Riding schools and show yards level their sand arenas several times a day, and somebody has to sit on a tractor to do it. I want a tracked electric robot that tows the drag by itself, in halls as well as outdoors. We'd build about 40 a year. The drag pulls 0.8 kN on average at 5 km/h and up to 1.5 kN in deep patches, and the hitch must survive a 5 kN snag. Drags have 40 mm ring eyes of 30 mm bar, and pitch up to 20 degrees either way. I need 4 hours on a charge and at least 12 km/h between arenas. It has to turn on the spot. With its arena equipment off, the base should also carry 500 kg on top, at walking pace.

It must pass a 1.4 m gate and park in a bay 1.5 m deep and 1.1 m high. Keep it under 450 kg for the trailer. Average ground pressure, standing without load, must stay under 10 kPa so it doesn't pack the footing, and it needs 150 mm of clearance above the sand. Expect dust, sprinklers and hosing: IP65, from -10 to 35 °C. Stay with 100 V packs and chargers, which our service people know. People and horses may be near, so the stop function must reach PL d, by hand at the machine and by radio.

We have a general metal shop with machining, welding and painting. Around us are suppliers for castings, forgings, plastics, rubber, profiles, gears, springs, printed parts, circuit boards and surface treatment, and the usual trade catalogues.

---

**What the sand and the drag ask for**

I take 365 kg for the robot, or 3.6 kN. Tracks on sand resist with perhaps a tenth of that, 0.36 kN. In a deep patch the two sprockets then share 1.5 + 0.36 = 1.9 kN.

The harder case is a turn on the spot with 500 kg on top. With 8.5 kN of weight, 747 mm of belt on the ground and a friction of 0.7, the turning moment is 0.7 x 8.5 x 0.747 / 4 = 1.1 kNm. Over 920 mm between track centres that is 1.2 kN a belt, plus 0.4 kN of rolling resistance. This case sizes the drives.

**Why the tracks are triangles**

A flat oval track with its sprocket near the ground is the simplest. But a sprocket of 346 mm with 30 mm of belt and cleat puts its axis at 203 mm, so a 250 mm drive flange would hang 78 mm above the ground. I need 150. Raising the sprocket to 358 mm makes the track a triangle, lifts the drive out of the sand and leaves the hull floor flat at 200.

The belt is 310 wide, which gives 3.58 kN / (2 x 0.31 x 0.747 m²) = 7.7 kPa. A 230 belt would give 10.4. The robot is then 1,230 wide.

Sprung wheels would ride better, but they add joints that sand wears. At these speeds on soft ground I fix the axles.

**Two drives back to back**

One motor with a differential would still need steering brakes, which waste battery. I use one motor per track, coaxial across the hull, 16 mm apart at their covers.

The laden turn needs 1.6 kN x 0.178 m = 285 Nm at a sprocket; the deep patch needs 170. A frameless synchronous motor of 27 Nm through a 16:1 planetary reducer gives 400 Nm continuous after losses, and 1,000 Nm for 10 s. The reducer stands 1,100 Nm peak. At 3,600 rpm the robot does 15 km/h, and the winding makes 83 V, below the pack's voltage, so no field weakening is needed.

The belt's pull must not reach the gears. The reducer therefore drives a 42CrMo4 output shaft through a spline, and that shaft runs in two 32010 X taper bearings, back to back. Their centres are 66 apart and the sprocket overhangs by 72, so 5 kN at the sprocket puts about 10 kN on the outer bearing, against a static rating of some 88 kN.

The bearings sit in an A356 housing, sand-cast because 80 a year don't pay for a die, and turned where it fits. A steel ring welded through the flank carries the housing. Its threads are cut after welding, and its bore has play for weld shrinkage. All of the drive behind the housing's flange passes that 200 mm bore from outside, so the motor's sockets stay within it.

**Keeping the belt on and the sand out**

Two acetal discs of 16 teeth drive two rows of lugs. They are routed from plate, and need no grease.

Each side has six axles with a wheel at both ends. At 960 wheels a year a mould pays: PA6-GF30 cores, drafted by one degree and bored afterwards, with rubber tyres cured on. Each wheel has two 6204 bearings behind lip seals and flingers.

If half the laden weight lands on one axle, each wheel takes 2.1 kN at 20 mm from the plate. That is 54 MPa in the 20 mm journal, at the plate's face. In the laden turn, on two axles a side, a lug also pushes one wheel sideways: 0.7 x 2.1 kN at 72 mm adds 135 MPa, and C45 yields from 305. The push also tilts the wheel's bearings, 18 apart, with 5.9 kN each, near their static 6.55, so these must be worked out before release.

The inner frame plate is 12 mm 6061, the outer 6 mm steel. Both are laser-cut, with axle holes reamed in a jig. The inner plate hangs on the axle housing and three spacer rods. Half the laden weight acts 228 mm out from the flank, and the rods lie 118 below the drive: 4.25 x 228 / 118 = 8.2 kN, or, shared evenly, 2.7 kN a rod and 32 MPa in its M12 stud. One rod alone would see 97 MPa, and even a class 4.6 stud yields at 240.

A jack screw moves the rear axle 25 mm to tighten and 10 to slacken.

**A hitch for a snag**

A ring eye pitched by 20 degrees stands 30 + 70 x sin 20° = 54 mm high, so the jaws are 60 apart. At 5 kN the 22 mm pin sees 84 MPa over a 70 mm span, and the 50 x 60 x 4 drawbar 48 MPa over 466; their C45 and S355 yield from 305 and 355. The welded hitch slides over the hull with 1 mm a side, which slotted shims fill. It pulls at 310 mm, low enough that 1.5 kN moves the ground load back by only 130 mm.

**A sealed hull that still sheds heat**

Open vents would cool well and fill with sand. The hull is a closed welded steel box, laser-cut and bent: 4 mm flanks, and a 3 mm strip for tail, floor and nose. Fans blow on the motors, and the air returns through fins on the floor's inner face, which are bolted back to back with a second set outside. I estimate the drives' bay at 24 K over the outside while levelling, still to be tested. A wall across the hull keeps most of that air from the battery.

**Seeing, stopping and wiring**

Satellites fail in halls and lidar has few marks outdoors, so it has both, with a stereo camera ahead. The lidar stands on the ridge of a 2 mm aluminium hood, with its window above all the rest. Up there the radio stop's rod antenna would hide about 5 degrees of the lidar's view to the left, where a child some metres off could go unseen. So it stands on the hood's left side, its tip 187 below the window and hidden from it by the ridge's edge. The hood shades it to the right, which may cost the radio stop some range.

A PL d safety relay opens both contactors and drops both motor brakes. Mushroom buttons on opposite corners, the radio stop or a lost signal trigger it. Each brake holds 32 x 16 = 512 Nm at its sprocket.

Battery, contactors, inverters, controller, computer, sensors and sockets are bought. The motor leads, 3 x 16 mm² and shielded, stay inside the hull. Leads to the deck pass through glands with spare loops, so the lid can be stood aside.

**Building and servicing it**

The hull is welded and coated first, then takes fins, nose rail and hitch. Motors are built on the bench, joined to reducer and axle housing, and bolted in from outside. Track frames follow with their inner wheels, then sprockets, the slack belt and the outer wheels. Tray, battery, deck and hood close it. For a belt change the jack screw is backed off and the outer wheels come off. The hood comes away after two rear screws and a 13 mm slide, which draws its front pins out of their mount; its leads are then unplugged.

**Check against the brief**

- Width 1,230 in 1,400: met. Length 1,282 from cleats to hitch jaw in 1,500: met. Height 974 in 1,100: met.
- Mass: budget 330 kg, but the parts add up nearer 365, against 450. Met on estimate, to be weighed.
- Ground pressure 7.7 kPa: met at that mass. Under a hard pull the rear of the belt presses much more.
- Clearance: 175 under the fins, 155 with just the cleats sunk. Met on firm footing, to be tested in loose sand. If the belt sinks over 5 mm more, the outer fins must be shorter.
- Speed 15 km/h against 12: met. Turning on the spot: torque is enough, grip and belt wear to be tested.
- Pull of 1.5 kN: with the tracks' own resistance it needs a grip of 0.52 of the weight. To be tested on loose sand; if it slips, it needs ballast or deeper cleats.
- Ring eye and its pitch: met. Snag of 5 kN: pin and drawbar hold by calculation, welds to be proof-loaded.
- 500 kg on top: rods, axles and drives hold by calculation with the load centred, at up to 6.5 km/h; the wheels' bearings are still to be worked out for the laden turn; the hull's flanks and rims, and a load off centre, are to be tested. The load needs a frame on the rims that clears the computer, 85 above the deck; it isn't in the model yet and must be drawn. The hood is off for this, and with it the stop buttons, their reset button and the radio stop's antenna, so each robot comes with a second set of all three for its base. It sits on two sheet brackets, one screwed to the hood's rear mount, the other bolted through the pin holes of the front mount, again with the stops at opposite corners, and is plugged in where the hood's was. Without it the stop circuits are open and the relay doesn't arm.
- Four hours: drag 1.1, tracks 0.5, losses and electronics about 0.6 kW make 2.2 kW, and 8.8 kWh lasts 4.0 h. That leaves no margin, and a cold or aged pack gives less than its 8.8 kWh, so at -10 °C the four hours are missed. The pack must grow, at a cost in weight and room; by how much is to be tested in the cold. Where it fits is to be worked out too, as the shelf brackets leave today's pack 5 mm a side on its way in.
- 100 V: met. IP65, the temperature range, finding its own way in halls and outdoors, and the radio stop's range with the hood on and with a load in its place: to be tested. PL d of the whole chain: to be calculated to ISO 13849-1 and validated.

A weak spot I accept: the 70 kg battery comes out only with hood and deck off, by hoist. 
Two I don't accept: the pack, which misses its four hours in the cold, and the tensioner, which has no recoil spring, so a stone in the belt loads the axles hard. Both must be put right before release, the tensioner by a spring between jack screw and rear axle, whose bolts must then no longer clamp it in its slots.

The model that follows still has the 8.8 kWh pack and the tensioner without a spring. It shows the robot with its hood on, and so without the base's own stop set. That set's two brackets and the load's frame are still to be drawn, and must be before release.

design.py (build123d, millimetres) builds the pieces and their assembly, and ends with product, the parts list, where each made piece names the folder of its shop programs. Its other words: bodies: what moves as one, the first standing still; joins: how the copies of a body hold; joints: a tree, each at 0 in the pose drawn; stops: copies that meet at the end of a range; couples: gears, screws, belts and cables; followers: pushed along until they touch; rolls: how it runs on the floor; cables: drawn only; order: each copy with the way it comes from, and how far; show: about six seconds of the product at work; along: threaded on before the wire is fixed; carries: the load of its use; yearly: how many are made in a year; spec: the ratings, loads, sizes and flows of such a product; drives: what moves each axis; tools: tool points with their payload. Part 1 of 4:

FILE: design.py
"""Tracked riding-arena robot: a steel hull between two triangular track units, under a faceted hood. +x is forward, +y left."""
import math

from build123d import *


YEARLY = 40
SIDES = (-1, 1)  # right, left
UP, DOWN, FORE, AFT = (0, 0, 1), (0, 0, -1), (1, 0, 0), (-1, 0, 0)
PITCH = {3: 0.5, 4: 0.7, 5: 0.8, 6: 1, 8: 1.25, 10: 1.5, 12: 1.75}  # ISO 261 coarse
FINE = 1.5  # pitch of glands, panel nuts and the shaft nut
CLEAR = {3: 3.4, 4: 4.5, 5: 5.5, 6: 6.6, 8: 9, 10: 11, 12: 13.5}  # ISO 273 medium
CLINCH_HOLE = {3: 4.2, 4: 5.4, 5: 6.4, 6: 8.7}
POST_HOLE = 8.7  # for a self-clinching standoff M6
CLINCH_BODY = {4: (7.9, 2), 5: (8.7, 2), 6: (11, 4)}  # diameter, height
BLIND_NUT = {5: (6.4, 10.3, 7.1), 6: (7.8, 13.4, 9)}  # barrel, length, depth of thread
WELD_NUT = (22, 24, 20)  # M12: diameter, length, depth of thread
SNUG, TIGHT, SHRUNK, PLAY = 0.005, 0.015, 0.04, 0.06  # on the radius: interference of ball bearings, of hubs on steel, in aluminium and plastic; play of a pilot
KEYLESS = 0.03  # on the radius: interference of the rotor, which drives by its fit alone, 40 H7/s6
SLIP, BOND, RETAINED = 0.015, 0.05, 0.02  # on the radius: play of a floating bearing, of an epoxy bond, of retaining compound

# Hull
HULL_HALF, HULL_FRONT, HULL_REAR, HULL_FLOOR, HULL_TOP = 232, 545, -530, 200, 543
NOSE_Z, CHIN_X = 470, 411
TAIL_Z, HEEL_X = 270, -480
SIDE_T, FLOOR_T, RIM = 4, 3, 40
WALL_IN, RIM_IN = HULL_HALF - SIDE_T, HULL_HALF - RIM
GASKET_T, GASKET_GAP, SPACER_D, DECK_T = 3, 2, 12, 3  # the foam is squeezed by a third, down to its spacers
DECK_TOP = HULL_TOP + GASKET_GAP + DECK_T
RIM_SCREW, END_SCREW_Y = 30, 90
DECK_SCREWS = [(x, s * (HULL_HALF - RIM_SCREW)) for x in range(-440, 461, 180) for s in SIDES]
END_SCREWS = [(x, s * END_SCREW_Y) for x in (HULL_REAR + RIM_SCREW, HULL_FRONT - RIM_SCREW) for s in SIDES]
BRACKET_X, FLANK_BOLT_HALF, FLANK_BOLT_Z = (-426, 446), 68, 487
BRACKET_T, BRACKET_REACH, SHELF_Z, SHELF_SCREW_X, SHELF_SCREW_Y = 4, 160, 466, 30, 174
BAY_HALF, BULKHEAD_T, BULKHEAD_LIP, BULKHEAD_SCREW = 135, 3, 38, 24
FAN_Y, FAN_Z, EARTH_Y, AIR_SLOT = 98, 350, 140, (300, 44)
SEAT_Y, DOUBLER_T, DOUBLER_D, COLLAR, SEAT_LEAD = HULL_HALF + 4, 28, 246, (256, 4), (3, 20)  # the ring that carries a drive; collar: diameter, thickness; lead-in: length, angle
SINK, SINK_BASE, FIN_T, FIN_PITCH, SINK_SCREW = (250, 300, 25), 5, 3, 10, (85, 115)  # comb profile on both faces of the floor
PORT_X, PORT_Z, PORT_D = -40, 497, 40  # charge socket on the right, main switch on the left
BUTTON_D, RELEASE_Y, RELEASE_Z = 22, 166, 512  # IEC 60947-5-1 holes of 22.3; the brakes' release socket is in the tail
PANEL_SEAL_T, PANEL_GAP = 1, 0.8  # flat rubber rings under all that passes through the hull, free and squeezed

# Hitch
CHEEK_T, CHEEK_BOLTS = 8, [(-500, 320), (-500, 372), (-466, 284)]
CHEEK = [(-531, 450, 6), (-590, 338, 12), (-586, 276, 10), (-548, 262, 15), (-520, 208, 10), (-490, 208, 15), (-438, 275, 50), (-438, 385, 60), (-518, 405, 15), (-518, 450, 6)]
SHIM_T, SHIM_TOP, SHIM_LAND = 1, 418, 15  # room for the welded hitch to slide over the hull, filled by a slotted shim
CHEEK_IN = HULL_HALF + SHIM_T
DRAWBAR, JAW_GAP, DRAWBAR_WALL, DRAWBAR_X, DRAWBAR_Z = 50, 60, 4, -558, 310  # a ring eye of 40 x 30 pitches over 20 degrees each way
JAW_T, PIN_X, PIN_D, COTTER_DROP, HANDLE_Z, HANDLE = 10, -630, 22, 14, 36, (8, 90)
PIN_HOLE_Z = -JAW_GAP - 2 * JAW_T - COTTER_DROP

# Rail across the undercut nose
RAIL_HALF, RAIL_T, RAIL_DOWN, RAIL_LEDGE, RAIL_FOOT, RAIL_SCREW = 205, 3, 88, 30, 42, (185, 28)

# Hood
HOOD_HALF, HOOD_END, HOOD_BOTTOM, EAVE_Z, HOOD_T = 237, 550, 553, 682, 2
RIDGE_X, KNEE_X, RIDGE_Z, RIDGE_HALF = 286, 200, 847, 172
ROOF_SLOPE = math.atan2(RIDGE_Z - EAVE_Z, KNEE_X + HOOD_END)
FACET_LEAN = math.atan2(HOOD_HALF - RIDGE_HALF, RIDGE_Z - EAVE_Z)
HOOD_PATH = [(HOOD_END, HOOD_BOTTOM), (HOOD_END, EAVE_Z), (RIDGE_X, RIDGE_Z), (KNEE_X, RIDGE_Z), (-HOOD_END, EAVE_Z), (-HOOD_END, HOOD_BOTTOM)]
HOOD_LIP, HOOD_STRIP = 14, (8, 7)  # the hood's own weight squeezes the seal under the lip to 5
MOUNT_T, MOUNT_Y, MOUNT_Z, MOUNT_POST, HOOD_SLIDE = 3, 130, 582, 18, 13
MOUNT_HALF = HOOD_HALF - HOOD_LIP - 1  # the mounts' ends guide the hood's lips as it is lowered
MOUNT_REAR = -HOOD_END + HOOD_T + MOUNT_POST - MOUNT_T
MOUNT_REACH = HULL_REAR + RIM_SCREW - MOUNT_REAR
MOUNT_X = (MOUNT_REAR, HULL_FRONT - RIM_SCREW - MOUNT_REACH)
HOOD_PIN_Y, HOOD_PIN_D, PIN_NECK, PIN_COLLAR, PIN_GAP, PIN_TAPER = 170, 10, 7, 3, 3, (8, 20)  # taper: length, angle
RIB_X = (-300, MOUNT_X[1] - PIN_COLLAR - PIN_GAP)
BUTTON_Z, REAR_STOP_Y, SIDE_STOP_X, RESET_X = 650, -185, 410, -240  # stops at the hood's right rear and left front corners, the reset on its left side

# Sensors
POD_X, POD_L, POD_HALF, POD_H, POD_TOP, POD_WALL, POD_EAR, POD_EAR_T = 244, 80, 100, 36, 6, 6, 16, 4
POD_SCREWS = [(x, s * (POD_HALF + POD_EAR / 2)) for x in (-28, 28) for s in SIDES]
POD_CABLE_X, GROMMET_D, PLATE_T, CAMERA_LEAD = -14, 20, 3, 3.5
LIDAR_X, LIDAR_D, LIDAR_BASE, LIDAR_WINDOW, LIDAR_CAP, PAD_T = 2, 103, 32, 45, 6, 8
LIDAR_SCREWS = [(0, -33), (-28, 0), (0, 33)]
CAMERA, CAMERA_SCREW_Y = (26, 124, 29), 57  # depth, width, height
CAMERA_X = POD_L / 2 - CAMERA[0] / 2
ANTENNA_X, ANTENNA_Z, ANTENNA_OUT, ANTENNA_H, ANTENNA_STUD = 240, 650, 24, 86, 11  # on the hood's left side, where the ridge's edge hides it from the lidar
ANTENNA_SEAL_T = 1
PUCK_X, PUCK, ROOF_GLAND = -4, (60, 82, 23), (-4, 62)

# Track unit; places across it are distances from the robot's centre plane, but those of cleat ribs and lugs from the belt's middle
TRACK_Y, BELT_W, BELT_T, CLEAT_H, LUG_H, LINKS = 460, 310, 10, 20, 20, 38
SHORT_CLEAT, CLEAT_RIB_Y, LUG_IN, LUG_OUT = 250, 60, 10, 58.5
LUG_ROOT, LUG_TIP, LUG_ANGLE, LUG_BEARS, LUG_PLAY = 40, 16, 20, 10, 1  # a tooth lies flat on the 10 next to the lug's root, and the tip is relieved
DRIVE_X, DRIVE_Z, SPROCKET_R, TEETH = 166, 358, 173, 16
WHEEL_R, IDLER_R, ROAD_PITCH = 72, 90, 170
TYRE_SET = 0.3  # by which a tyre sinks into the belt
AXLE_Z = CLEAT_H + BELT_T + WHEEL_R
REAR_AXLE, FRONT_AXLE = (-458, AXLE_Z), (498, 155)
AXLES = [REAR_AXLE, *[(-221 + k * ROAD_PITCH, AXLE_Z) for k in range(4)], FRONT_AXLE]
BELT_WHEELS = [(DRIVE_X, DRIVE_Z, SPROCKET_R), (*REAR_AXLE, WHEEL_R), (*AXLES[4], WHEEL_R), (*FRONT_AXLE, IDLER_R)]
FRAME_HALF, BEAM_TOP, BEAM_X, FRAME_LOW = 56, 172, (-375, 385), 68
INNER_T, OUTER_T = 12, 6
FRAME_IN, FRAME_GAP = TRACK_Y - FRAME_HALF, 2 * FRAME_HALF - INNER_T - OUTER_T
JACK_Y = FRAME_IN + INNER_T + FRAME_GAP / 2
TAKE_UP, SLACK, TAIL_R, TAIL_ROOT, JACK_X, JACK_BAR, JACK_L = 25, 10, 19, -420, -362, 25, 130  # the take-up is 1.7% of the belt's length
SPANNER_WINDOW = (-321, 116, 58, 64)  # x, z, length, height: a spanner swings 40 degrees on jack screw and locknut, between the wheels
STRIP_X, STRIP_LOW, STRIP_T, STRIP_SCREW_Z = (-420, 320), 58, 10, 77  # wear strips meet the lugs before the plates' edges can
STRIP_SCREWS = [(x, STRIP_SCREW_Z) for x in (JACK_X, *[axle[0] + ROAD_PITCH / 2 for axle in AXLES[1:4]])]
ROD_Z, ROD_D, ROD_PAD, ROD_FLATS, STUD_L, STUD_IN = 240, 49, (80, 70, 8), (41, 30), 50, 22  # flats: across, length
RODS = [(x, ROD_Z) for x in (-190, -30, 350)]
AXLE_D, JOURNAL_D, RING_T, WHEEL_BEARING = 30, 20, 4, (20, 47, 14)  # 6204, sealed on both sides
SEAL_SLEEVE_L, FLINGER, WHEEL_SEAL, SEAL_GAP = 10, (52, 1.5), (28, 47, 7), 1  # DIN 3760 seals with a dust lip, each behind a flinger and packed with grease
BEARING_AT = (SEAL_SLEEVE_L, SEAL_SLEEVE_L + WHEEL_BEARING[2] + RING_T)
WHEEL_STACK = BEARING_AT[1] + WHEEL_BEARING[2] + SEAL_SLEEVE_L
WHEEL_HUB, SHOULDER_Z = (FLINGER[1] + SEAL_GAP, WHEEL_STACK - FLINGER[1] - SEAL_GAP), (BEARING_AT[1] - RING_T, BEARING_AT[1])
CORE_R, CORE_WALL, TREAD_W, WEB_Z, CORE_RIBS = 66, 4, 32, 20, 8
DISC_T, DISC_RIM_T, DISC_RIM_R, DISC_PCD, DISC_SCREWS, DISC_BORE, DISC_SINK, WINDOW_PCD, WINDOW_D = 20, 30, 136, 126, 8, 100, (20, 11), 212, 44
SLEEVE_D, SLEEVE_HEAD = 12, (18, 2)  # steel sleeves take the disc screws' preload
HUB_PCD, HUB_BOLTS, HUB_FACE = 66, 8, 532
DOWEL_PCD, DOWEL_D, DOWEL_L = 72, 10, 28
HUB_IN, HUB_OUT = TRACK_Y - LUG_IN, TRACK_Y + LUG_IN

# Drive; stations along its axis from the centre plane
COVER_END, BRAKE_END, SHIELD_END, MOTOR_END, STACK_FROM, STACK_TO, MOTOR_WALL, MOTOR_FACE = 8, 28, 68, 78, 108, 168, 184, 204
REDUCER_FACE, REDUCER_END, SPLINE_FROM, SPLINE_TO, FLANGE_FACE = 216, 282, 246, 280, 250
TAPER_BEARING, INNER_CONE, OUTER_CONE, SEAL_AT, SEAL_D, HEAD_FROM, HEAD_TO, HEAD_D = (50, 80, 20), 312, 398, 402, (65, 85), 420, 450, 90  # 32010 X, packed with grease
MOTOR_BEARING, STATOR_D, ROTOR_BORE, MOTOR_D, MOTOR_FLANGE_D, MOTOR_PILOT = (25, 52, 15), 150, 40, 170, 198, 110  # 6205, sealed on both sides
REDUCER_D, PILOT_D, FLANGE_D, NOSE_D, RATIO = 168, 200, 250, 104, 16
HULL_PCD, FRAME_PCD, REDUCER_PCD, SHIELD_PCD, BRAKE_PCD, ENCODER_PCD = 226, 130, 184, 160, 110, 46
# Involute spline JIS D 2001 (NF E 22-141) 45 x 34 x 1.25, centred on its flanks: 20 degrees, shift 0.8 modules, the shaft's tips 44.75, the hub's bore 42.5 and its roots 45
SPLINE_D, SPLINE_M, SPLINE_Z, SPLINE_ANGLE, SPLINE_SHIFT, SPLINE_PLAY = 45, 1.25, 34, 20, 0.8, 0.05
SPLINE_R, SPLINE_ROOT_R = SPLINE_D / 2 - 0.1 * SPLINE_M, SPLINE_M * (SPLINE_Z / 2 + SPLINE_SHIFT - 1.25)  # the hob leaves 0.3 more room at the root than the standard asks
KEY_W, KEY_L, KEY_SEAT, KEYS = 6, 22, 3.5, [(53, 20), (221, 22)]  # DIN 6885; station, shaft diameter
SOCKET_TURN, POWER_AT, POWER_FLAT, FLAT_TO, SIGNAL_AT, SIGNAL_FLAT, SIGNAL_TO, COVER_FLANGE = 60, 95, 83, 114, 22, 72, 36, 4
SOCKET_IN, SOCKET_H, PLUG_H = 8, 13, 32  # the motor's sockets stay inside the drive's pilot, so that it passes the hull's ring
BRAKE_D, BRAKE_BORE, REGISTER_H = 124, 30, 3
MOTOR_GROOVES, MOTOR_GROOVE = range(120, 180, 7), (4, 5)  # between the cooling ribs: width, depth
O_RING_AT, O_RING_W, O_RING_DEPTH, ENCODER_BORE, SPRING_ROOM, SIGNAL_HOLE = 221, 4, 2.4, 12, 2, 2.4

# Electrics
BATTERY_X, BATTERY_HALF, BATTERY_TOP, GUIDE_T = (-465, 15), 155, 505, 3
BATTERY_PLUG_X, BATTERY_PLUG_Z = -150, 520
BATTERY_HANDLES = [sum(BATTERY_X) / 2 + s * 180 for s in SIDES]
TOE_Y, TOE_Z, TOE, BATTERY_SLIDE = 60, 226, (18, 40, 8), 12  # two toes of the pack slide into the battery wall
FAN, FAN_T, FAN_BORE, FAN_PITCH = 120, 25, 116, 105
CLIP_X, CLIP_Y, CLIP_Z = (-220, -110), WALL_IN - 6, (458, 448)
TRAY_X, TRAY_HALF, TRAY_T, TRAY_SLOT = (26, 500), 188, 4, (DRIVE_X + 68, 62, 52, 108)  # slot: x, y, length, width
TRAY_TOP = SHELF_Z + TRAY_T
FOOT_T, FOOT_IN, PLUG_L, BUFFER_H = 3, 8, 18, 15
BOARD_AT, BOARD, BOARD_T, BOARD_INSET, STANDOFF_L = (128, -7), (110, 92), 1.6, 5, 14
HEADER_IN = 10
BOARD_Z = SHELF_Z + STANDOFF_L
BOARD_HOLES = [(a * (BOARD[0] / 2 - BOARD_INSET), b * (BOARD[1] / 2 - BOARD_INSET)) for a in SIDES for b in SIDES]
BOARD_PLUGS = {"supply": (1, 30), "contactors": (1, 14), "left brake": (1, -1), "right brake": (1, -11), "controller": (1, -27),
               "release": (-1, 31), "safety": (-1, 12.75), "computer": (-1, -11), "charge": (-1, -28)}  # edge, y
BREATHER = (-420, 110)
DECK_GLANDS = [(-90, -142), (-130, -125), (-276, 162)]
# Bought units: length, width, height; sockets by name: end, y, height, diameter
UNITS = {
    "Contactor box": ((124, 140, 62), {"plus": (-1, 43, 27, 18), "minus": (-1, -25, 50, 18), "charge plus": (-1, -46, 38, 14), "charge minus": (-1, -46, 22, 14), "left plus": (1, 48, 48, 16), "left minus": (1, 28, 48, 16),
                                       "right plus": (1, -10, 48, 16), "right minus": (1, -30, 48, 16), "converter": (1, -34, 26, 12), "coils": (1, -48, 14, 12), "earth": (1, 25, 14, 10)}),
    "Controller": ((124, 124, 52), {"battery": (-1, 14, 44, 12), "computer": (-1, 42, 44, 12), "board": (1, 42, 16, 12), "right": (1, -15, 34, 12), "left": (1, 42, 34, 12), "fan": (1, -40, 16, 10)}),
    "Inverter": ((160, 126, 62), {"motor": (-1, 0, 27, 26), "plus": (-1, 42, 48, 16), "minus": (-1, 22, 48, 16), "encoder": (-1, -38, 11, 12), "bus": (-1, -38, 34, 12)}),
    "Converter": ((160, 64, 44), {"in": (-1, 8, 26, 12), "out": (-1, -8, 14, 12)}),
    "Computer": ((230, 170, 70), {"supply": (-1, 2, 45, 14), "bus": (-1, -60, 45, 12), "router": (-1, -30, 16, 14), "camera": (-1, 30, 50, 12), "lidar": (-1, 58, 45, 16), "imu": (-1, 58, 16, 12)}),
    "Router": ((130, 110, 40), {"network": (1, -30, 24, 14), "satellite": (1, 0, 24, 9), "radio": (1, 28, 24, 9)}),
    "Safety relay": ((100, 120, 50), {"board": (-1, 34, 24, 16), "reset": (-1, 16, 24, 12), "side stop": (-1, 0, 24, 12), "rear stop": (-1, -16, 24, 12), "antenna": (-1, -34, 24, 9)}),
    "Inertial unit": ((56, 56, 26), {"bus": (1, 0, 14, 12)}),
}
ON_TRAY = [("Contactor box", 128, 115), ("Controller", 128, -122), ("Inverter", 412, -99), ("Inverter", 412, 99), ("Converter", 412, 0)]
ON_DECK = [("Router", -150, 0), ("Inertial unit", -40, 110), ("Safety relay", -135, 128), ("Computer", 235, 0)]


# ---------------------------------------------------------------- sketches and holes

def outline(corners, plane=Plane.XY):
    """A closed sketch through corners (u, v) or (u, v, radius)."""
    if sum(a[0] * b[1] - b[0] * a[1] for a, b in zip(corners, corners[1:] + corners[:1])) < 0:
        corners = corners[::-1]
    with BuildSketch(plane) as sketch:
        Polygon(*[c[:2] for c in corners], align=None)
        for c in corners:
            if len(c) > 2 and c[2]:
                fillet(sketch.vertices().sort_by_distance((c[0], c[1], 0))[0], c[2])
    return sketch.sketch


def broken(profile):
    """A turned profile of (r, z) or (r, z, chamfer), with its chamfers cut."""
    points = []
    for k, p in enumerate(profile):
        if len(p) < 3:
            points.append(p)
            continue
        for q in (profile[k - 1], profile[(k + 1) % len(profile)]):
            share = p[2] / math.dist(p[:2], q[:2])
            points.append((p[0] + (q[0] - p[0]) * share, p[1] + (q[1] - p[1]) * share))
    return points


def section(profile):
    return outline(broken(profile), Plane.XZ)


def inset(path, t):
    """The open path moved by t to its left."""
    lefts = [Vector(a[1] - b[1], b[0] - a[0]).normalized() for a, b in zip(path, path[1:])]
    ways = [lefts[0], *[(m + n) / (1 + m.dot(n)) for m, n in zip(lefts, lefts[1:])], lefts[-1]]
    return [(p[0] + w.X * t, p[1] + w.Y * t) for p, w in zip(path, ways)]


def folded(path, t, plane):
    """The section of a bent sheet. path is its outside and turns left; the inner radius is one thickness."""
    radii = [0, *[t] * (len(path) - 2), 0]
    return outline([(*p, 2 * r) for p, r in zip(path, radii)] + [(*p, r) for p, r in zip(inset(path, t), radii)][::-1], plane)


def wraps(circles):
    """For each circle (x, z, r) of a loop, anticlockwise: the angles at which a taut band meets and leaves it."""
    leaves = [math.atan2(b[1] - a[1], b[0] - a[0]) - math.acos((a[2] - b[2]) / math.dist(a[:2], b[:2])) for a, b in zip(circles, circles[1:] + circles[:1])]
    return [(leaves[k - 1], leaves[k - 1] + (leaves[k] - leaves[k - 1]) % math.tau) for k in range(len(circles))]


def on_circle(c, angle, grow=0):
    return c[0] + (c[2] + grow) * math.cos(angle), c[1] + (c[2] + grow) * math.sin(angle)


def taut(circles, grow=0, plane=Plane.XY):
    """The sketch inside a taut band round the circles."""
    angles = wraps(circles)
    with BuildSketch(plane) as sketch:
        with BuildLine():
            for k, (c, (a, b)) in enumerate(zip(circles, angles)):
                Line(on_circle(circles[k - 1], a, grow), on_circle(c, a, grow))
                ThreePointArc(*[on_circle(c, u, grow) for u in (a, (a + b) / 2, b)])
        make_face()
    return sketch.sketch


def belt_stations():
    """Place and outward angle of each link of the belt, the first on top of the sprocket."""
    angles, runs = wraps(BELT_WHEELS), []
    for k, (c, (a, b)) in enumerate(zip(BELT_WHEELS, angles)):
        ends = on_circle(c, b), on_circle(BELT_WHEELS[(k + 1) % len(BELT_WHEELS)], b)
        runs += [((c[2] + BELT_T / 2) * (b - a), c, a, b), (math.dist(*ends), None, ends, b)]
    length, stations = sum(r[0] for r in runs), []
    for n in range(LINKS):
        s = ((math.pi / 2 - angles[0][0]) % math.tau * (SPROCKET_R + BELT_T / 2) + n * length / LINKS) % length
        for size, c, a, b in runs:
            if s <= size:
                angle = a + (b - a) * s / size if c else b
                stations.append((on_circle(c, angle) if c else tuple(p + (q - p) * s / size for p, q in zip(*a)), math.degrees(angle)))
                break
            s -= size
    return stations


def circle(pcd, count, start=0.0):
    return [(pcd / 2 * math.cos(a := math.radians(start + 360 * k / count)), pcd / 2 * math.sin(a)) for k in range(count)]


def at(point, way):
    """A place with its z along way."""
    return Plane(origin=point, x_dir=(0, 1, 0) if abs(way[0]) > 0.99 else (1, 0, 0), z_dir=way).location if way[0] in (0, 1, -1) else Plane(origin=point, x_dir=(0, 1, 0), z_dir=way).location


def drilled(point, way, d, depth):
    return {"at": point, "along": way, "d": d, "depth": depth}


def tapped(point, way, d, length, pitch=None):
    """A thread of that length; its core hole goes three pitches further."""
    lead = pitch or PITCH[d]
    return {"at": point, "along": way, "d": round(d - lead + 0.01, 1), "depth": length + 3 * lead, "tap": d, "tap_depth": length, **({"pitch": pitch} if pitch else {})}


def sink(holes):
    """Cuts drilled and tapped holes, with their drill points, into the part in hand."""
    for h in holes:
        r, big, length = h["d"] / 2, h.get("tap", 0) / 2, h.get("tap_depth")
        wall = [(big, 0), (big, length), (r, length)] if big else [(r, 0)]
        revolve(at(h["at"], h["along"]) * section([(0, 0), *wall, (r, h["depth"]), (0, h["depth"] + 0.6 * r)]), Axis(h["at"], h["along"]), mode=Mode.SUBTRACT)


def pierce(plane, spots, d, reach=12):
    """Cuts round holes square through the sheet that lies near the plane."""
    with Locations(*[plane.location * Pos(*p) for p in spots]):
        Cylinder(d / 2, 2 * reach, mode=Mode.SUBTRACT)


def block(xs, ys, zs, mode=Mode.ADD):
    with Locations((min(xs), min(ys), min(zs))):
        Box(abs(xs[1] - xs[0]), abs(ys[1] - ys[0]), abs(zs[1] - zs[0]), align=Align.MIN, mode=mode)


def rod(point, way, d, length, mode=Mode.ADD):
    with Locations(at(point, way)):
        Cylinder(d / 2, length, align=(Align.CENTER, Align.CENTER, Align.MIN), mode=mode)


def oblong(x, y, length, width, r):
    return [(x + a * length / 2, y + b * width / 2, r) for a, b in ((-1, -1), (1, -1), (1, 1), (-1, 1))]


def hexagon(flats, z):
    return outline(circle(flats / math.cos(math.pi / 6), 6), Plane.XY.offset(z))


def feet(name, x=0, y=0):
    length, width, _ = UNITS[name][0]
    return [(x + a * (length / 2 - FOOT_IN), y + b * (width / 2 - FOOT_IN)) for a in SIDES for b in SIDES]


# ---------------------------------------------------------------- hull

HULL_PATH = [(HULL_REAR, HULL_TOP), (HULL_REAR, TAIL_Z), (HEEL_X, HULL_FLOOR), (CHIN_X, HULL_FLOOR), (HULL_FRONT, NOSE_Z), (HULL_FRONT, HULL_TOP)]
NOSE_WAY = Vector(CHIN_X - HULL_FRONT, 0, HULL_FLOOR - NOSE_Z).normalized()
NOSE = Plane(origin=Vector(HULL_FRONT, 0, NOSE_Z) + NOSE_WAY * RAIL_DOWN, x_dir=(0, 1, 0), z_dir=(-NOSE_WAY.Z, 0, NOSE_WAY.X))
RAIL_SCREWS = [(s * RAIL_SCREW[0], -RAIL_SCREW[1]) for s in SIDES]
FLANK_BOLTS = [(x + s * FLANK_BOLT_HALF, FLANK_BOLT_Z) for x in BRACKET_X for s in SIDES]
HULL_BOLTS, FRAME_BOLTS, REDUCER_BOLTS = circle(HULL_PCD, 8, 22.5), circle(FRAME_PCD, 6), circle(REDUCER_PCD, 12, 15)
BULKHEAD_X = (DRIVE_X - BAY_HALF - BULKHEAD_T, DRIVE_X + BAY_HALF + BULKHEAD_T)
BULKHEAD_NUTS = [(x, s * SHELF_SCREW_Y) for x in (BULKHEAD_X[0] + BULKHEAD_SCREW, BULKHEAD_X[1] - BULKHEAD_SCREW) for s in SIDES]
EARTH = (BULKHEAD_X[1] - BULKHEAD_SCREW, EARTH_Y)
FAN_SCREWS = [(a * FAN_PITCH / 2, b * FAN_PITCH / 2) for a in SIDES for b in SIDES]
REAR_NUTS, FRONT_NUTS = ([(x + a * SHELF_SCREW_X, s * SHELF_SCREW_Y) for s in SIDES for a in SIDES] for x in BRACKET_X)
rim_holes = lambda spots: [drilled((*p, HULL_TOP), DOWN, CLINCH_HOLE[6], SIDE_T + 1) for p in spots]
SINK_SCREWS = [(k * SINK_SCREW[0], s * SINK_SCREW[1]) for k in (-1, 0, 1) for s in SIDES]
SINK_SPOTS = [(DRIVE_X + x, y) for x, y in SINK_SCREWS]
FLOOR_HOLES = rim_holes(END_SCREWS) + [drilled(tuple(NOSE.from_local_coords(p)), tuple(-NOSE.z_dir), CLINCH_HOLE[6], FLOOR_T + 1) for p in RAIL_SCREWS]
SIDE_HOLES = {s: rim_holes(p for p in DECK_SCREWS if s * p[1] > 0) for s in SIDES}


def make_hull_side_left():
    wall = Plane.XZ.offset(-HULL_HALF)
    with BuildPart() as side:
        extrude(folded([(HULL_HALF, HULL_FLOOR), (HULL_HALF, HULL_TOP), (RIM_IN, HULL_TOP)], SIDE_T, Plane.YZ.offset(HULL_REAR)), HULL_FRONT - HULL_REAR)
        extrude(outline([(*p, 2 * FLOOR_T * (0 < k < 5)) for k, p in enumerate(HULL_PATH)], wall), RIM, mode=Mode.INTERSECT)
        pierce(wall, [(DRIVE_X, DRIVE_Z)], FLANGE_D + 0.5)
        pierce(wall, FLANK_BOLTS, CLEAR[10])
        pierce(wall, RODS + CHEEK_BOLTS, CLEAR[12])
        pierce(wall, [(PORT_X, PORT_Z)], PORT_D + 0.5)
        sink(SIDE_HOLES[1])
    return side.part


def make_hull_side_right():
    left = make_hull_side_left()
    with BuildPart() as side:
        mirror(left, Plane.XZ)
    return side.part


def make_hull_floor():
    """Tail, floor and nose in one strip, with the deck rim's two ends."""
    with BuildPart() as floor:
        extrude(folded([(HULL_REAR + RIM, HULL_TOP), *HULL_PATH, (HULL_FRONT - RIM, HULL_TOP)], FLOOR_T, Plane.XZ), WALL_IN, both=True)
        for s in SIDES:
            block((HULL_REAR, HULL_FRONT), (s * (RIM_IN - 0.5), s * WALL_IN), (HULL_TOP - 2 * SIDE_T, HULL_TOP), Mode.SUBTRACT)
            tab = [(s * RIM_IN, HULL_TOP - 3 * SIDE_T), (s * WALL_IN, HULL_TOP - 3 * SIDE_T), (s * WALL_IN, HULL_TOP - SIDE_T, SIDE_T), (s * RIM_IN, HULL_TOP - SIDE_T)]
            for x in (HULL_REAR, HULL_FRONT - FLOOR_T):  # closes the corner under the flank's rim
                extrude(outline(tab, Plane.YZ.offset(x)), FLOOR_T)
        sink(FLOOR_HOLES)
        pierce(Plane.YZ.offset(HULL_REAR), [(RELEASE_Y, RELEASE_Z)], BUTTON_D + 0.3)
        pierce(Plane.XY.offset(HULL_FLOOR), SINK_SPOTS, CLEAR[6])
    return floor.part


def cross_wall():
    """A sheet across the hull, with a lip for the tray."""
    foot, shoulder, clip = HULL_FLOOR + FLOOR_T, SHELF_Z - 3 * BULKHEAD_T, 10
    with BuildPart() as wall:
        extrude(folded([(BULKHEAD_LIP, SHELF_Z), (0, SHELF_Z), (0, foot)], BULKHEAD_T, Plane.XZ), WALL_IN, both=True)
        for s in SIDES:
            block((0, BULKHEAD_LIP), (s * TRAY_HALF, s * WALL_IN), (shoulder, SHELF_Z), Mode.SUBTRACT)
            extrude(outline([(s * WALL_IN, foot), (s * WALL_IN, foot + clip), (s * (WALL_IN - clip), foot)], Plane.YZ), BULKHEAD_T, mode=Mode.SUBTRACT)
        pierce(Plane.XY.offset(SHELF_Z), [(BULKHEAD_SCREW, s * SHELF_SCREW_Y) for s in SIDES], CLINCH_HOLE[6])
    return wall.part


def make_battery_wall():  # keeps the drives' warm air from the pack
    blank = cross_wall()
    with BuildPart() as wall:
        add(blank)
        for s in SIDES:
            extrude(outline(oblong(s * TOE_Y, TOE_Z, TOE[1] + 4, TOE[2] + 1.2, 2), Plane.YZ), BULKHEAD_T, mode=Mode.SUBTRACT)
    return wall.part


def make_bulkhead():  # a fan blows on each motor, and the air comes back through the floor's fins
    blank = cross_wall()
    with BuildPart() as bulkhead:
        add(blank)
        extrude(outline(oblong(0, HULL_FLOOR + FLOOR_T + 8 + AIR_SLOT[1] / 2, *AIR_SLOT, 12), Plane.YZ), BULKHEAD_T, mode=Mode.SUBTRACT)
        pierce(Plane.YZ, [(s * FAN_Y, FAN_Z) for s in SIDES], FAN_BORE)
        pierce(Plane.YZ, [(s * FAN_Y + u, FAN_Z + v) for s in SIDES for u, v in FAN_SCREWS], CLINCH_HOLE[4])
        pierce(Plane.XY.offset(SHELF_Z), [(BULKHEAD_SCREW, -EARTH_Y)], CLINCH_HOLE[6])
    return bulkhead.part


LEAD_SLOPE = math.tan(math.radians(SEAT_LEAD[1]))
DOUBLER = [(PILOT_D / 2, SEAT_Y - DOUBLER_T), (DOUBLER_D / 2, SEAT_Y - DOUBLER_T, 1), (DOUBLER_D / 2, WALL_IN - COLLAR[1]), (COLLAR[0] / 2, WALL_IN - COLLAR[1]), (COLLAR[0] / 2, WALL_IN), (FLANGE_D / 2, WALL_IN),
           (FLANGE_D / 2, SEAT_Y), (PILOT_D / 2 + SEAT_LEAD[0] * LEAD_SLOPE, SEAT_Y), (PILOT_D / 2, SEAT_Y - SEAT_LEAD[0])]
DOUBLER_HOLES = [tapped((*p, SEAT_Y), DOWN, 10, 17) for p in HULL_BOLTS]


def make_doubler():
    """A stiff turned ring through the flank, sealed by a fillet round its outside; the drive sits on its face and in its bore."""
    with BuildPart() as doubler:
        revolve(section(DOUBLER))
        sink(DOUBLER_HOLES)
    return doubler.part


FINS = [y for k in range(SINK[1] // FIN_PITCH) if abs(y := (k + 0.5) * FIN_PITCH - SINK[1] / 2) != SINK_SCREW[1]]
SINK_SECTION = [(SINK[1] / 2, SINK_BASE), *[p for y in FINS[::-1] for p in ((y + FIN_T / 2, SINK_BASE), (y + FIN_T / 2, SINK[2]), (y - FIN_T / 2, SINK[2]), (y - FIN_T / 2, SINK_BASE))],
                (-SINK[1] / 2, SINK_BASE), (-SINK[1] / 2, 0), (SINK[1] / 2, 0)]
SINK_HOLES = [drilled((*p, 0), UP, CLEAR[6], SINK_BASE + 1) for p in SINK_SCREWS]


def make_heat_sink():
    with BuildPart() as comb:
        extrude(outline(SINK_SECTION, Plane.YZ), SINK[0] / 2, both=True)
        sink(SINK_HOLES)
    return comb.part


def make_rod_pad():  # spreads a spacer rod's load into flank and floor
    length, high, t = ROD_PAD
    with BuildPart() as pad:
        extrude(outline(oblong(0, HULL_FLOOR + FLOOR_T - ROD_Z + high / 2, length, high, 6)), t)
        pierce(Plane.XY, [(0, 0)], CLEAR[12])
    return pad.part


def make_battery_guide():
    with BuildPart() as guide:
        extrude(folded([(-40, 0), (0, 0), (0, 28)], GUIDE_T, Plane.YZ), (BATTERY_X[1] - BATTERY_X[0]) / 2 - 20, both=True)
    return guide.part


def make_shelf_bracket():
    with BuildPart() as bracket:
        extrude(folded([(BRACKET_REACH, SHELF_Z - BRACKET_T), (WALL_IN, SHELF_Z - BRACKET_T), (WALL_IN, FLANK_BOLT_Z + 18)], BRACKET_T, Plane.YZ), FLANK_BOLT_HALF + 17, both=True)
        pierce(Plane.XZ.offset(-WALL_IN), [(s * FLANK_BOLT_HALF, FLANK_BOLT_Z) for s in SIDES], CLEAR[10])
        pierce(Plane.XY.offset(SHELF_Z), [(s * SHELF_SCREW_X, SHELF_SCREW_Y) for s in SIDES], CLINCH_HOLE[6])
    return bracket.part


def make_nose_rail():
    with BuildPart() as rail:
        extrude(folded([(-RAIL_FOOT, 0), (0, 0), (0, RAIL_LEDGE)], RAIL_T, Plane.YZ), RAIL_HALF, both=True)
        pierce(Plane.XY, RAIL_SCREWS, CLEAR[6])
    return rail.part


DECK = oblong((HULL_FRONT + HULL_REAR) / 2, 0, HULL_FRONT - HULL_REAR, 2 * HULL_HALF, 4)
LID_HOLES = [drilled((*p, DECK_T), DOWN, CLINCH_HOLE[5], DECK_T + 1) for unit in ON_DECK for p in feet(*unit)]


def make_deck_gasket():
    with BuildPart() as gasket:
        extrude(outline(DECK), GASKET_T)
        extrude(outline(oblong((HULL_FRONT + HULL_REAR) / 2, 0, HULL_FRONT - HULL_REAR - 2 * RIM, 2 * RIM_IN, 6)), GASKET_T, mode=Mode.SUBTRACT)
        pierce(Plane.XY, DECK_SCREWS + END_SCREWS, SPACER_D - 0.5)  # the foam grips each spacer
    return gasket.part


def make_deck_lid():
    with BuildPart() as lid:
        extrude(outline(oblong(0, 0, 2 * HULL_FRONT, 2 * HULL_HALF, 4)), DECK_T)  # it runs on over the tail, under the hood's seal
        pierce(Plane.XY, DECK_SCREWS + END_SCREWS, 7)
        sink(LID_HOLES)
        pierce(Plane.XY, DECK_GLANDS, 16.3)
        pierce(Plane.XY, [BREATHER], 12.3)
    return lid.part


def make_tray():  # also the inverters' cooling face
    x, y, length, width = TRAY_SLOT
    with BuildPart() as tray:
        extrude(outline(oblong(sum(TRAY_X) / 2, 0, TRAY_X[1] - TRAY_X[0], 2 * TRAY_HALF, 8)), TRAY_T)
        for s in SIDES:
            extrude(outline(oblong(x, s * y, length, width, 10)), TRAY_T, mode=Mode.SUBTRACT)
        extrude(outline(oblong(EARTH[0] - 14, EARTH[1], 52, 22, 10)), TRAY_T, mode=Mode.SUBTRACT)
        pierce(Plane.XY, BULKHEAD_NUTS + FRONT_NUTS, 7)
        pierce(Plane.XY, [p for unit in ON_TRAY for p in feet(*unit)], CLINCH_HOLE[5])
        pierce(Plane.XY, [(BOARD_AT[0] + u, BOARD_AT[1] + v) for u, v in BOARD_HOLES], CLINCH_HOLE[3])
    return tray.part


def make_interface_board():
    with BuildPart() as board:
        extrude(outline(oblong(0, 0, *BOARD, 0)), BOARD_T)
        pierce(Plane.XY, BOARD_HOLES, 3.2)
    return board.part


# ---------------------------------------------------------------- hitch

def make_hitch_cheek():
    with BuildPart() as cheek:
        extrude(outline(CHEEK), CHEEK_T)
        pierce(Plane.XY, CHEEK_BOLTS, CLEAR[12])
    return cheek.part


def make_cheek_shim():
    """Drops over the started cheek bolts and hangs on the upper one; its top stands out to be gripped."""
    (rear, _), (_, high), (front, low) = CHEEK_BOLTS
    foot, r = low - SHIM_LAND, CLEAR[12] / 2
    with BuildPart() as shim:
        extrude(outline([(rear - SHIM_LAND, foot, 3), (front + SHIM_LAND, foot, 3), (front + SHIM_LAND, high, 10), (rear + SHIM_LAND, SHIM_TOP, 8), (rear - SHIM_LAND, SHIM_TOP, 8)]), SHIM_T)
        for x, z in CHEEK_BOLTS[1:]:
            block((x - r, x + r), (foot, z - 0.75), (0, SHIM_T), Mode.SUBTRACT)
            pierce(Plane.XY, [(x, z - 0.75)], 2 * r)
    return shim.part


DRAWBAR_VENT = [drilled((0, s * 150, -JAW_GAP / 2), UP, 6, DRAWBAR_WALL + 2) for s in SIDES]


def make_drawbar():
    with BuildPart() as bar:
        extrude(outline(oblong(0, 0, DRAWBAR, JAW_GAP, 2 * DRAWBAR_WALL), Plane.XZ), CHEEK_IN, both=True)
        extrude(outline(oblong(0, 0, DRAWBAR - 2 * DRAWBAR_WALL, JAW_GAP - 2 * DRAWBAR_WALL, DRAWBAR_WALL), Plane.XZ), CHEEK_IN, both=True, mode=Mode.SUBTRACT)
        sink(DRAWBAR_VENT)
    return bar.part


def make_hitch_jaw():
    root = DRAWBAR_X - PIN_X + 10
    with BuildPart() as jaw:
        extrude(outline([(root, -70, 5), (root, 70, 5), (root - 30, 70, 20), (-34, 28, 22), (-34, -28, 22), (root - 30, -70, 20)]), JAW_T)
        pierce(Plane.XY, [(0, 0)], PIN_D + 1)
    return jaw.part


HITCH_PIN = [(0, PIN_HOLE_Z - 16), (PIN_D / 2, PIN_HOLE_Z - 16, 3), (PIN_D / 2, 0), (16, 0, 0.5), (16, 8, 1.5), (PIN_D / 2, 8), (PIN_D / 2, HANDLE_Z + 12, 1.5), (0, HANDLE_Z + 12)]
HITCH_PIN_HOLE = [drilled((PIN_D / 2, 0, z), AFT, d, PIN_D + 2) for z, d in ((PIN_HOLE_Z, 4.5), (HANDLE_Z, HANDLE[0]))]


def make_hitch_pin():
    with BuildPart() as pin:
        revolve(section(HITCH_PIN))
        sink(HITCH_PIN_HOLE)
    return pin.part


# ---------------------------------------------------------------- hood and sensor pod

ROOF = Plane(origin=(0, 0, EAVE_Z + HOOD_END * math.tan(ROOF_SLOPE)), x_dir=(math.cos(ROOF_SLOPE), 0, math.sin(ROOF_SLOPE)), z_dir=(-math.sin(ROOF_SLOPE), 0, math.cos(ROOF_SLOPE)))
POD = Plane.XY.offset(RIDGE_Z).shift_origin((POD_X, 0, RIDGE_Z))


def make_hood_spine():
    """Front skirt, front facet, ridge, roof and rear skirt in one strip, with a lip at each end."""
    ridge, eave = RIDGE_HALF + HOOD_T * math.tan(FACET_LEAN), HOOD_END - 2 * HOOD_T
    edge = [(-HOOD_END, HOOD_HALF), (-eave, HOOD_HALF), (KNEE_X, ridge), (RIDGE_X, ridge), (eave, HOOD_HALF), (HOOD_END, HOOD_HALF)]
    with BuildPart() as spine:
        extrude(folded([(HOOD_END - HOOD_LIP, HOOD_BOTTOM), *HOOD_PATH, (HOOD_LIP - HOOD_END, HOOD_BOTTOM)], HOOD_T, Plane.XZ), HOOD_HALF, both=True)
        extrude(outline(edge + [(x, -y) for x, y in edge[::-1]]), RIDGE_Z + 1, mode=Mode.INTERSECT)
        pierce(ROOF, [(PUCK_X, 0), ROOF_GLAND], 12.3)
        pierce(POD, POD_SCREWS, CLEAR[5])
        pierce(POD, [(POD_CABLE_X, 0)], GROMMET_D)
        pierce(Plane.YZ.offset(-HOOD_END), [(s * MOUNT_Y, MOUNT_Z) for s in SIDES], 7)
        pierce(Plane.YZ.offset(-HOOD_END), [(REAR_STOP_Y, BUTTON_Z)], BUTTON_D + 0.3)
    return spine.part


def make_hood_side_right():
    """Lip, skirt and leaning facet; its upper edges lie under the spine's."""
    facet = Plane(origin=(0, -HOOD_HALF, EAVE_Z), x_dir=(1, 0, 0), z_dir=(0, -math.cos(FACET_LEAN), math.sin(FACET_LEAN)))
    front, ridge, knee, rear = [(x, (z - EAVE_Z) / math.cos(FACET_LEAN)) for x, z in inset(HOOD_PATH, HOOD_T)[1:5]]
    end, tips = HOOD_END - HOOD_T, (HOOD_END - 8, -HOOD_END + 18)
    with BuildPart() as side:
        extrude(folded([(-RIDGE_HALF, RIDGE_Z), (-HOOD_HALF, EAVE_Z), (-HOOD_HALF, HOOD_BOTTOM), (HOOD_LIP - HOOD_HALF, HOOD_BOTTOM)], HOOD_T, Plane.YZ), end, both=True)
        for s in SIDES:
            block((s * (HOOD_END - HOOD_LIP - 0.5), s * end), (-HOOD_HALF, 0), (HOOD_BOTTOM, HOOD_BOTTOM + 2 * HOOD_T + 0.5), Mode.SUBTRACT)
        rise = [(x, a[1] + (b[1] - a[1]) * (x - a[0]) / (b[0] - a[0])) for x, a, b in zip(tips, (front, rear), (ridge, knee))]
        extrude(outline([rise[0], (*ridge, 8), (*knee, 8), rise[1], (tips[1], 200), (tips[0], 200)], facet), 5, both=True, mode=Mode.SUBTRACT)
        for s, tip in zip((1, -1), tips):
            extrude(outline([(tip, EAVE_Z - 1), (s * end, EAVE_Z - 3.5), (s * end, RIDGE_Z + 1), (tip, RIDGE_Z + 1)], Plane.XZ), HOOD_HALF, mode=Mode.SUBTRACT)
    return side.part


def make_hood_side_left():
    right = make_hood_side_right()
    with BuildPart() as side:
        mirror(right, Plane.XZ)
        pierce(Plane.XZ.offset(-HOOD_HALF), [(x, BUTTON_Z) for x in (SIDE_STOP_X, RESET_X)], BUTTON_D + 0.3)
        pierce(Plane.XZ.offset(-HOOD_HALF), [(ANTENNA_X, ANTENNA_Z)], CLEAR[6])
    return side.part


def make_hood_rib():
    low, high, lip = MOUNT_Z - 16, MOUNT_Z + 50, 20
    with BuildPart() as rib:
        extrude(folded([(-lip, low), (0, low), (0, high), (-lip, high)], HOOD_T, Plane.XZ), HOOD_HALF - HOOD_T, both=True)
        pierce(Plane.YZ, [(s * HOOD_PIN_Y, MOUNT_Z) for s in SIDES], PIN_NECK + 0.2, HOOD_T + 1)
    return rib.part


def make_hood_mount():  # the rear one takes two screws; the front one two pins, in a hole and a slot
    level, eye = MOUNT_Z - DECK_TOP, HOOD_PIN_D + 0.5
    top = level + 15
    with BuildPart() as mount:
        extrude(folded([(0, top), (0, 0), (MOUNT_REACH + 8, 0)], MOUNT_T, Plane.XZ), MOUNT_HALF, both=True)
        for s in SIDES:
            extrude(outline([(s * MOUNT_HALF, 16), (s * MOUNT_HALF, top), (s * (MOUNT_HALF - 12), top)], Plane.YZ), MOUNT_T, mode=Mode.SUBTRACT)
        pierce(Plane.XY, [(MOUNT_REACH, s * END_SCREW_Y) for s in SIDES], 7)
        pierce(Plane.YZ, [(s * MOUNT_Y, level) for s in SIDES], POST_HOLE)
        pierce(Plane.YZ, [(-HOOD_PIN_Y, level)], eye)
        with BuildSketch(Plane.YZ), Locations((HOOD_PIN_Y, level)):
            SlotOverall(eye + 4, eye)
        extrude(amount=MOUNT_T, mode=Mode.SUBTRACT)
    return mount.part


HOOD_PIN_THREAD, HOOD_PIN_RELIEF = (-15, -3.7), (2.3, -1.7)
PIN_TIP = PIN_COLLAR + PIN_GAP + HOOD_SLIDE - 0.5
HOOD_PIN = [(0, HOOD_PIN_THREAD[0]), (3, HOOD_PIN_THREAD[0], 0.7), (3, HOOD_PIN_THREAD[1]), (HOOD_PIN_RELIEF[0], HOOD_PIN_THREAD[1]), HOOD_PIN_RELIEF, (PIN_NECK / 2, HOOD_PIN_RELIEF[1]), (PIN_NECK / 2, 0),
            (7, 0, 0.3), (7, PIN_COLLAR, 0.3), (HOOD_PIN_D / 2, PIN_COLLAR), (HOOD_PIN_D / 2, PIN_TIP - PIN_TAPER[0]), (HOOD_PIN_D / 2 - PIN_TAPER[0] * math.tan(math.radians(PIN_TAPER[1])), PIN_TIP), (0, PIN_TIP)]
HOOD_PIN_HOLE = [drilled((HOOD_PIN_D / 2, 0, PIN_COLLAR + 2.5), AFT, 3, HOOD_PIN_D + 2)]  # for a tommy bar


def make_hood_pin():
    with BuildPart() as pin:
        revolve(section(HOOD_PIN))
        sink(HOOD_PIN_HOLE)
    return pin.part


def make_ridge_plate():
    with BuildPart() as plate:
        extrude(outline(oblong(0, 0, POD_L - 2, 2 * (POD_HALF + POD_EAR + 20), 6)), PLATE_T)
        pierce(Plane.XY, POD_SCREWS, CLINCH_HOLE[5])
        pierce(Plane.XY, [(POD_CABLE_X, 0)], GROMMET_D + 12)
    return plate.part


POD_BODY, POD_BASE = oblong(0, 0, POD_L, 2 * POD_HALF, 6), oblong(0, 0, POD_L, 2 * (POD_HALF + POD_EAR), 6)
POD_ROOM, POD_WINDOW = oblong(0, 0, POD_L - 2 * POD_WALL, 2 * (POD_HALF - POD_WALL), 8), CAMERA[1] / 2 + 0.5
POD_HOLES = [(LIDAR_X + x, y) for x, y in LIDAR_SCREWS] + [(CAMERA_X, s * CAMERA_SCREW_Y) for s in SIDES]

def make_sensor_pod():
    with BuildPart() as pod:
        extrude(outline(POD_BASE), POD_EAR_T)
        extrude(outline(POD_BODY), POD_H)
        extrude(outline(POD_ROOM), POD_H - POD_TOP, mode=Mode.SUBTRACT)
        block((0, POD_L / 2), (-POD_WINDOW, POD_WINDOW), (0, POD_H - POD_TOP), Mode.SUBTRACT)
        pierce(Plane.XY, POD_SCREWS, CLEAR[5])
        pierce(Plane.XY.offset(POD_H), POD_HOLES, CLEAR[4], POD_TOP)
    return pod.part


def make_lidar_pad():
    with BuildPart() as pad:
        rod((0, 0, 0), UP, LIDAR_D + 1, PAD_T)
        pierce(Plane.XY, LIDAR_SCREWS, 6)
    return pad.part


# ---------------------------------------------------------------- track frame and wheels

def slot(plane):
    """The rear axle's way in a frame plate."""
    extrude(outline(oblong(REAR_AXLE[0] + (SLACK - TAKE_UP) / 2, AXLE_Z, SLACK + TAKE_UP + JOURNAL_D, JOURNAL_D + 0.4, JOURNAL_D / 2), plane), INNER_T, both=True, mode=Mode.SUBTRACT)


PLATE_BOLTS = RODS + [(DRIVE_X + u, DRIVE_Z + v) for u, v in FRAME_BOLTS]
PLATE_HOLES = [*[drilled((*p, INNER_T), DOWN, CLEAR[12], INNER_T + 1) for p in PLATE_BOLTS], drilled((JACK_X, AXLE_Z, INNER_T), DOWN, CLEAR[10], INNER_T + 1),
               *[drilled((*p, INNER_T), DOWN, CLEAR[6], INNER_T + 1) for p in STRIP_SCREWS]]


def make_inner_plate():
    """Carries the track unit on the axle housing and three spacer rods."""
    with BuildPart() as plate:
        extrude(taut([(DRIVE_X, DRIVE_Z, 130), (REAR_AXLE[0] - TAKE_UP, AXLE_Z, TAIL_R), (TAIL_ROOT, AXLE_Z, AXLE_Z - FRAME_LOW), (*AXLES[4], 35), (*FRONT_AXLE, 40)]), INNER_T)
        extrude(outline(oblong(205, 220, 160, 60, 20)), INNER_T, mode=Mode.SUBTRACT)  # lets sand out
        slot(Plane.XY)
        pierce(Plane.XY, AXLES[1:], JOURNAL_D)
        pierce(Plane.XY, [(DRIVE_X, DRIVE_Z)], NOSE_D + 0.5)
        sink(PLATE_HOLES)
    return plate.part


def make_outer_plate_right():
    """Carries the axles' outer ends; its top is folded in to keep sand off them."""
    low, knee, tail, (x, z) = FRAME_LOW, BEAM_TOP - 2 * OUTER_T, REAR_AXLE[0] - TAKE_UP - TAIL_R, FRONT_AXLE
    edge = [(tail, AXLE_Z - TAIL_R + 2, TAIL_R - 3), (TAIL_ROOT, low, 60), (AXLES[4][0] + 15, low, 100), (x + 36, z - 28, 25), (x + 36, z + 36, 34), (x - 20, z + 36, 30), (BEAM_X[1] + 24, knee - 12, 10), (BEAM_X[1], knee - 12, 5), (BEAM_X[1], knee),
            (BEAM_X[0], knee), (BEAM_X[0], knee - 12, 5), (tail, AXLE_Z + TAIL_R - 2, TAIL_R - 3)]
    with BuildPart() as plate:
        extrude(outline(edge, Plane.XZ), -OUTER_T)
        extrude(folded([(OUTER_T + FRAME_GAP - 1, BEAM_TOP), (0, BEAM_TOP), (0, knee - 5)], OUTER_T, Plane.YZ.offset(BEAM_X[0])), BEAM_X[1] - BEAM_X[0])
        slot(Plane.XZ)
        pierce(Plane.XZ, AXLES[1:], JOURNAL_D)
        pierce(Plane.XZ, [(JACK_X, AXLE_Z)], CLEAR[10])
        pierce(Plane.XZ, STRIP_SCREWS, CLEAR[6])
        extrude(outline(oblong(*SPANNER_WINDOW, 6), Plane.XZ), -OUTER_T, mode=Mode.SUBTRACT)
    return plate.part


def make_outer_plate_left():
    right = make_outer_plate_right()
    with BuildPart() as plate:
        mirror(right, Plane.XZ)
    return plate.part


def make_wear_strip():
    """Lies inside a frame plate and up against the axles; its ends are ramps."""
    (rear, front), top = STRIP_X, AXLE_Z - AXLE_D / 2 - 0.2
    with BuildPart() as strip:
        extrude(outline([(rear, top, 3), (rear, FRAME_LOW + 4, 3), (rear + 40, STRIP_LOW, 40), (front - 40, STRIP_LOW, 40), (front, FRAME_LOW + 4, 3), (front, top, 3)]), STRIP_T)
        pierce(Plane.XY, STRIP_SCREWS, CLEAR[6])
    return strip.part


AXLE_END = FRAME_HALF + WHEEL_STACK - 1
AXLE_ENDS = [[(AXLE_D / 2, s * (FRAME_HALF - t), 0.5), (JOURNAL_D / 2 - 0.01, s * (FRAME_HALF - t)), (JOURNAL_D / 2 - 0.01, s * AXLE_END, 1), (0, s * AXLE_END)] for s, t in zip(SIDES, (INNER_T, OUTER_T))]
AXLE = AXLE_ENDS[0][::-1] + AXLE_ENDS[1]
AXLE_HOLES = [tapped((0, 0, s * AXLE_END), (0, 0, -s), 10, 19) for s in SIDES]


def make_axle():
    with BuildPart() as axle:
        revolve(section(AXLE))
        sink(AXLE_HOLES)
    return axle.part


SPACER_RING = [(10.1, 0), (14, 0), (14, RING_T), (10.1, RING_T)]


def make_spacer_ring():  # bears on the inner rings only
    with BuildPart() as ring:
        revolve(section(SPACER_RING))
    return ring.part


SEAL_SLEEVE = [(10.1, 0), (FLINGER[0] / 2, 0), (FLINGER[0] / 2, FLINGER[1]), (WHEEL_SEAL[0] / 2, FLINGER[1]), (WHEEL_SEAL[0] / 2, SEAL_SLEEVE_L, 0.8), (10.1, SEAL_SLEEVE_L)]


def make_seal_sleeve():
    """Clamps a bearing's inner ring; the seal's lips run on it, behind its flange."""
    with BuildPart() as sleeve:
        revolve(section(SEAL_SLEEVE))
    return sleeve.part


ROD_L = FRAME_IN - HULL_HALF
SPACER_ROD = [(0, 0), (ROD_D / 2, 0, 1), (ROD_D / 2, ROD_L, 1), (0, ROD_L)]
ROD_HOLES = [tapped((0, 0, 0), UP, 12, 27), tapped((0, 0, ROD_L), DOWN, 12, 27)]


def make_spacer_rod():
    with BuildPart() as bar:
        revolve(section(SPACER_ROD))
        sink(ROD_HOLES)
        for s in SIDES:
            block((s * ROD_FLATS[0] / 2, s * ROD_D), (-ROD_D, ROD_D), (ROD_L - ROD_FLATS[1], ROD_L), Mode.SUBTRACT)
    return bar.part


JACK_HOLES = [*[tapped((0, 0, s * FRAME_GAP / 2), (0, 0, -s), 10, 20) for s in SIDES], tapped((JACK_BAR / 2, 0, 0), AFT, 12, JACK_BAR + 4)]


def make_jack_block():
    with BuildPart() as bar:
        Box(JACK_BAR, JACK_BAR, FRAME_GAP)
        sink(JACK_HOLES)
    return bar.part


DRAFT = math.tan(math.radians(1))
TREAD, WHEEL_SEAT = (RING_T, RING_T + TREAD_W), WHEEL_BEARING[1] / 2 - SHRUNK


def drafted(r, z, out=1):
    """The point at z of a wall that has radius r at the wheel's web and tapers away from it."""
    return r - out * abs(z - WEB_Z) * DRAFT, z


def make_wheel_core():
    seat, mid, hub = WHEEL_SEAT, SHOULDER_Z[0], WHEEL_HUB
    boss, rim, web = seat + CORE_WALL, CORE_R - CORE_WALL, (WEB_Z - CORE_WALL / 2, WEB_Z + CORE_WALL / 2)
    with BuildPart() as core:
        revolve(outline([(seat + 0.6, hub[0]), drafted(boss, hub[0]), (*drafted(boss, web[0]), 1.5), (*drafted(rim, web[0], -1), 1.5), drafted(rim, TREAD[0], -1), drafted(CORE_R, TREAD[0]), (CORE_R, WEB_Z),
                         drafted(CORE_R, TREAD[1]), drafted(rim, TREAD[1], -1), (*drafted(rim, web[1], -1), 1.5), (*drafted(boss, web[1]), 1.5), drafted(boss, hub[1]), (seat + 0.6, hub[1]), (seat, hub[1] - 1),
                         (seat, mid + RING_T), (seat - 2.5, mid + RING_T), (seat - 2.6, mid), (seat, mid), (seat, hub[0] + 1)], Plane.XZ))
        root, tip = 1.4, 1.4 - (WEB_Z - TREAD[0] - 3) * DRAFT
        for k in range(CORE_RIBS):  # on the inner face
            extrude(Rot(Z=360 * k / CORE_RIBS) * outline([(-root, WEB_Z), (root, WEB_Z), (tip, TREAD[0] + 3), (-tip, TREAD[0] + 3)], Plane.YZ.offset(seat + 2)), rim - seat)
    return core.part


def tyre(radius):
    with BuildPart() as rubber:
        revolve(outline([drafted(CORE_R, TREAD[0]), (radius + TYRE_SET, TREAD[0], 4), (radius + TYRE_SET, TREAD[1], 4), drafted(CORE_R, TREAD[1]), (CORE_R, WEB_Z)], Plane.XZ))
    return rubber.part


def make_wheel_tyre():
    return tyre(WHEEL_R)


def make_idler_tyre():
    return tyre(IDLER_R)


def make_track_belt():
    root, half = BELT_T - 3, BELT_W / 2
    with BuildPart() as belt:
        extrude(taut(BELT_WHEELS, BELT_T), half, both=True)
        extrude(taut(BELT_WHEELS), half, both=True, mode=Mode.SUBTRACT)
        links = [link(half - 1, root), link(SHORT_CLEAT / 2, root)]
        add([Pos(*place) * Rot(Z=angle) * solid for k, (place, angle) in enumerate(belt_stations()) for solid in links[k % 2].solids()])
    return belt.part


def lug_half(depth):
    """Half the length of a drive lug, on the line of its bearing flank, at that depth under the belt."""
    return LUG_ROOT / 2 - depth * math.tan(math.radians(LUG_ANGLE))


def link(half, root):
    """One cleat with its two cross ribs, and the two drive lugs under it; x points outward."""
    tip, flank_points = BELT_T + CLEAT_H, [(2, lug_half(-2)), (-LUG_BEARS, lug_half(LUG_BEARS)), (-LUG_H, LUG_TIP / 2)]
    with BuildPart() as part:
        extrude(outline([(root, -8), (tip, -4), (tip, 4), (root, 8)]), half, both=True)
        extrude(outline([(root, -half), (tip, 8 - half), (tip, half - 8), (root, half)], Plane.XZ), 10, both=True, mode=Mode.INTERSECT)
        for s in SIDES:
            extrude(outline([(root - 1, -24), (tip - 3, -14), (tip - 3, 14), (root - 1, 24)], Plane.XY.offset(s * CLEAT_RIB_Y)), 3.5, both=True)
            extrude(outline(flank_points + [(x, -y) for x, y in flank_points[::-1]], Plane.XY.offset(s * LUG_IN)), s * (LUG_OUT - LUG_IN))
    return part.part


DISC_HOLES, DISC_WINDOWS = circle(DISC_PCD, DISC_SCREWS, 90 / DISC_SCREWS), circle(WINDOW_PCD, 8, 22.5)
TOOTH_GAP = [(SPROCKET_R - depth, s * (lug_half(depth) + LUG_PLAY), r) for s, depth, r in ((-1, LUG_H + 3, 5), (-1, -2, 0), (1, -2, 0), (1, LUG_H + 3, 5))]


def make_sprocket_disc():
    with BuildPart() as disc:
        rod((0, 0, 0), UP, 2 * SPROCKET_R, DISC_RIM_T)
        rod((0, 0, DISC_T), UP, 2 * DISC_RIM_R, DISC_RIM_T, Mode.SUBTRACT)
        for k in range(TEETH):
            extrude(Rot(Z=360 * k / TEETH) * outline(TOOTH_GAP), DISC_RIM_T, mode=Mode.SUBTRACT)
        pierce(Plane.XY, [(0, 0)], DISC_BORE, DISC_T)
        pierce(Plane.XY, DISC_WINDOWS, WINDOW_D, DISC_T)
        pierce(Plane.XY, DISC_HOLES, SLEEVE_D, DISC_T)
        pierce(Plane.XY.offset(DISC_T), DISC_HOLES, *DISC_SINK)
    return disc.part
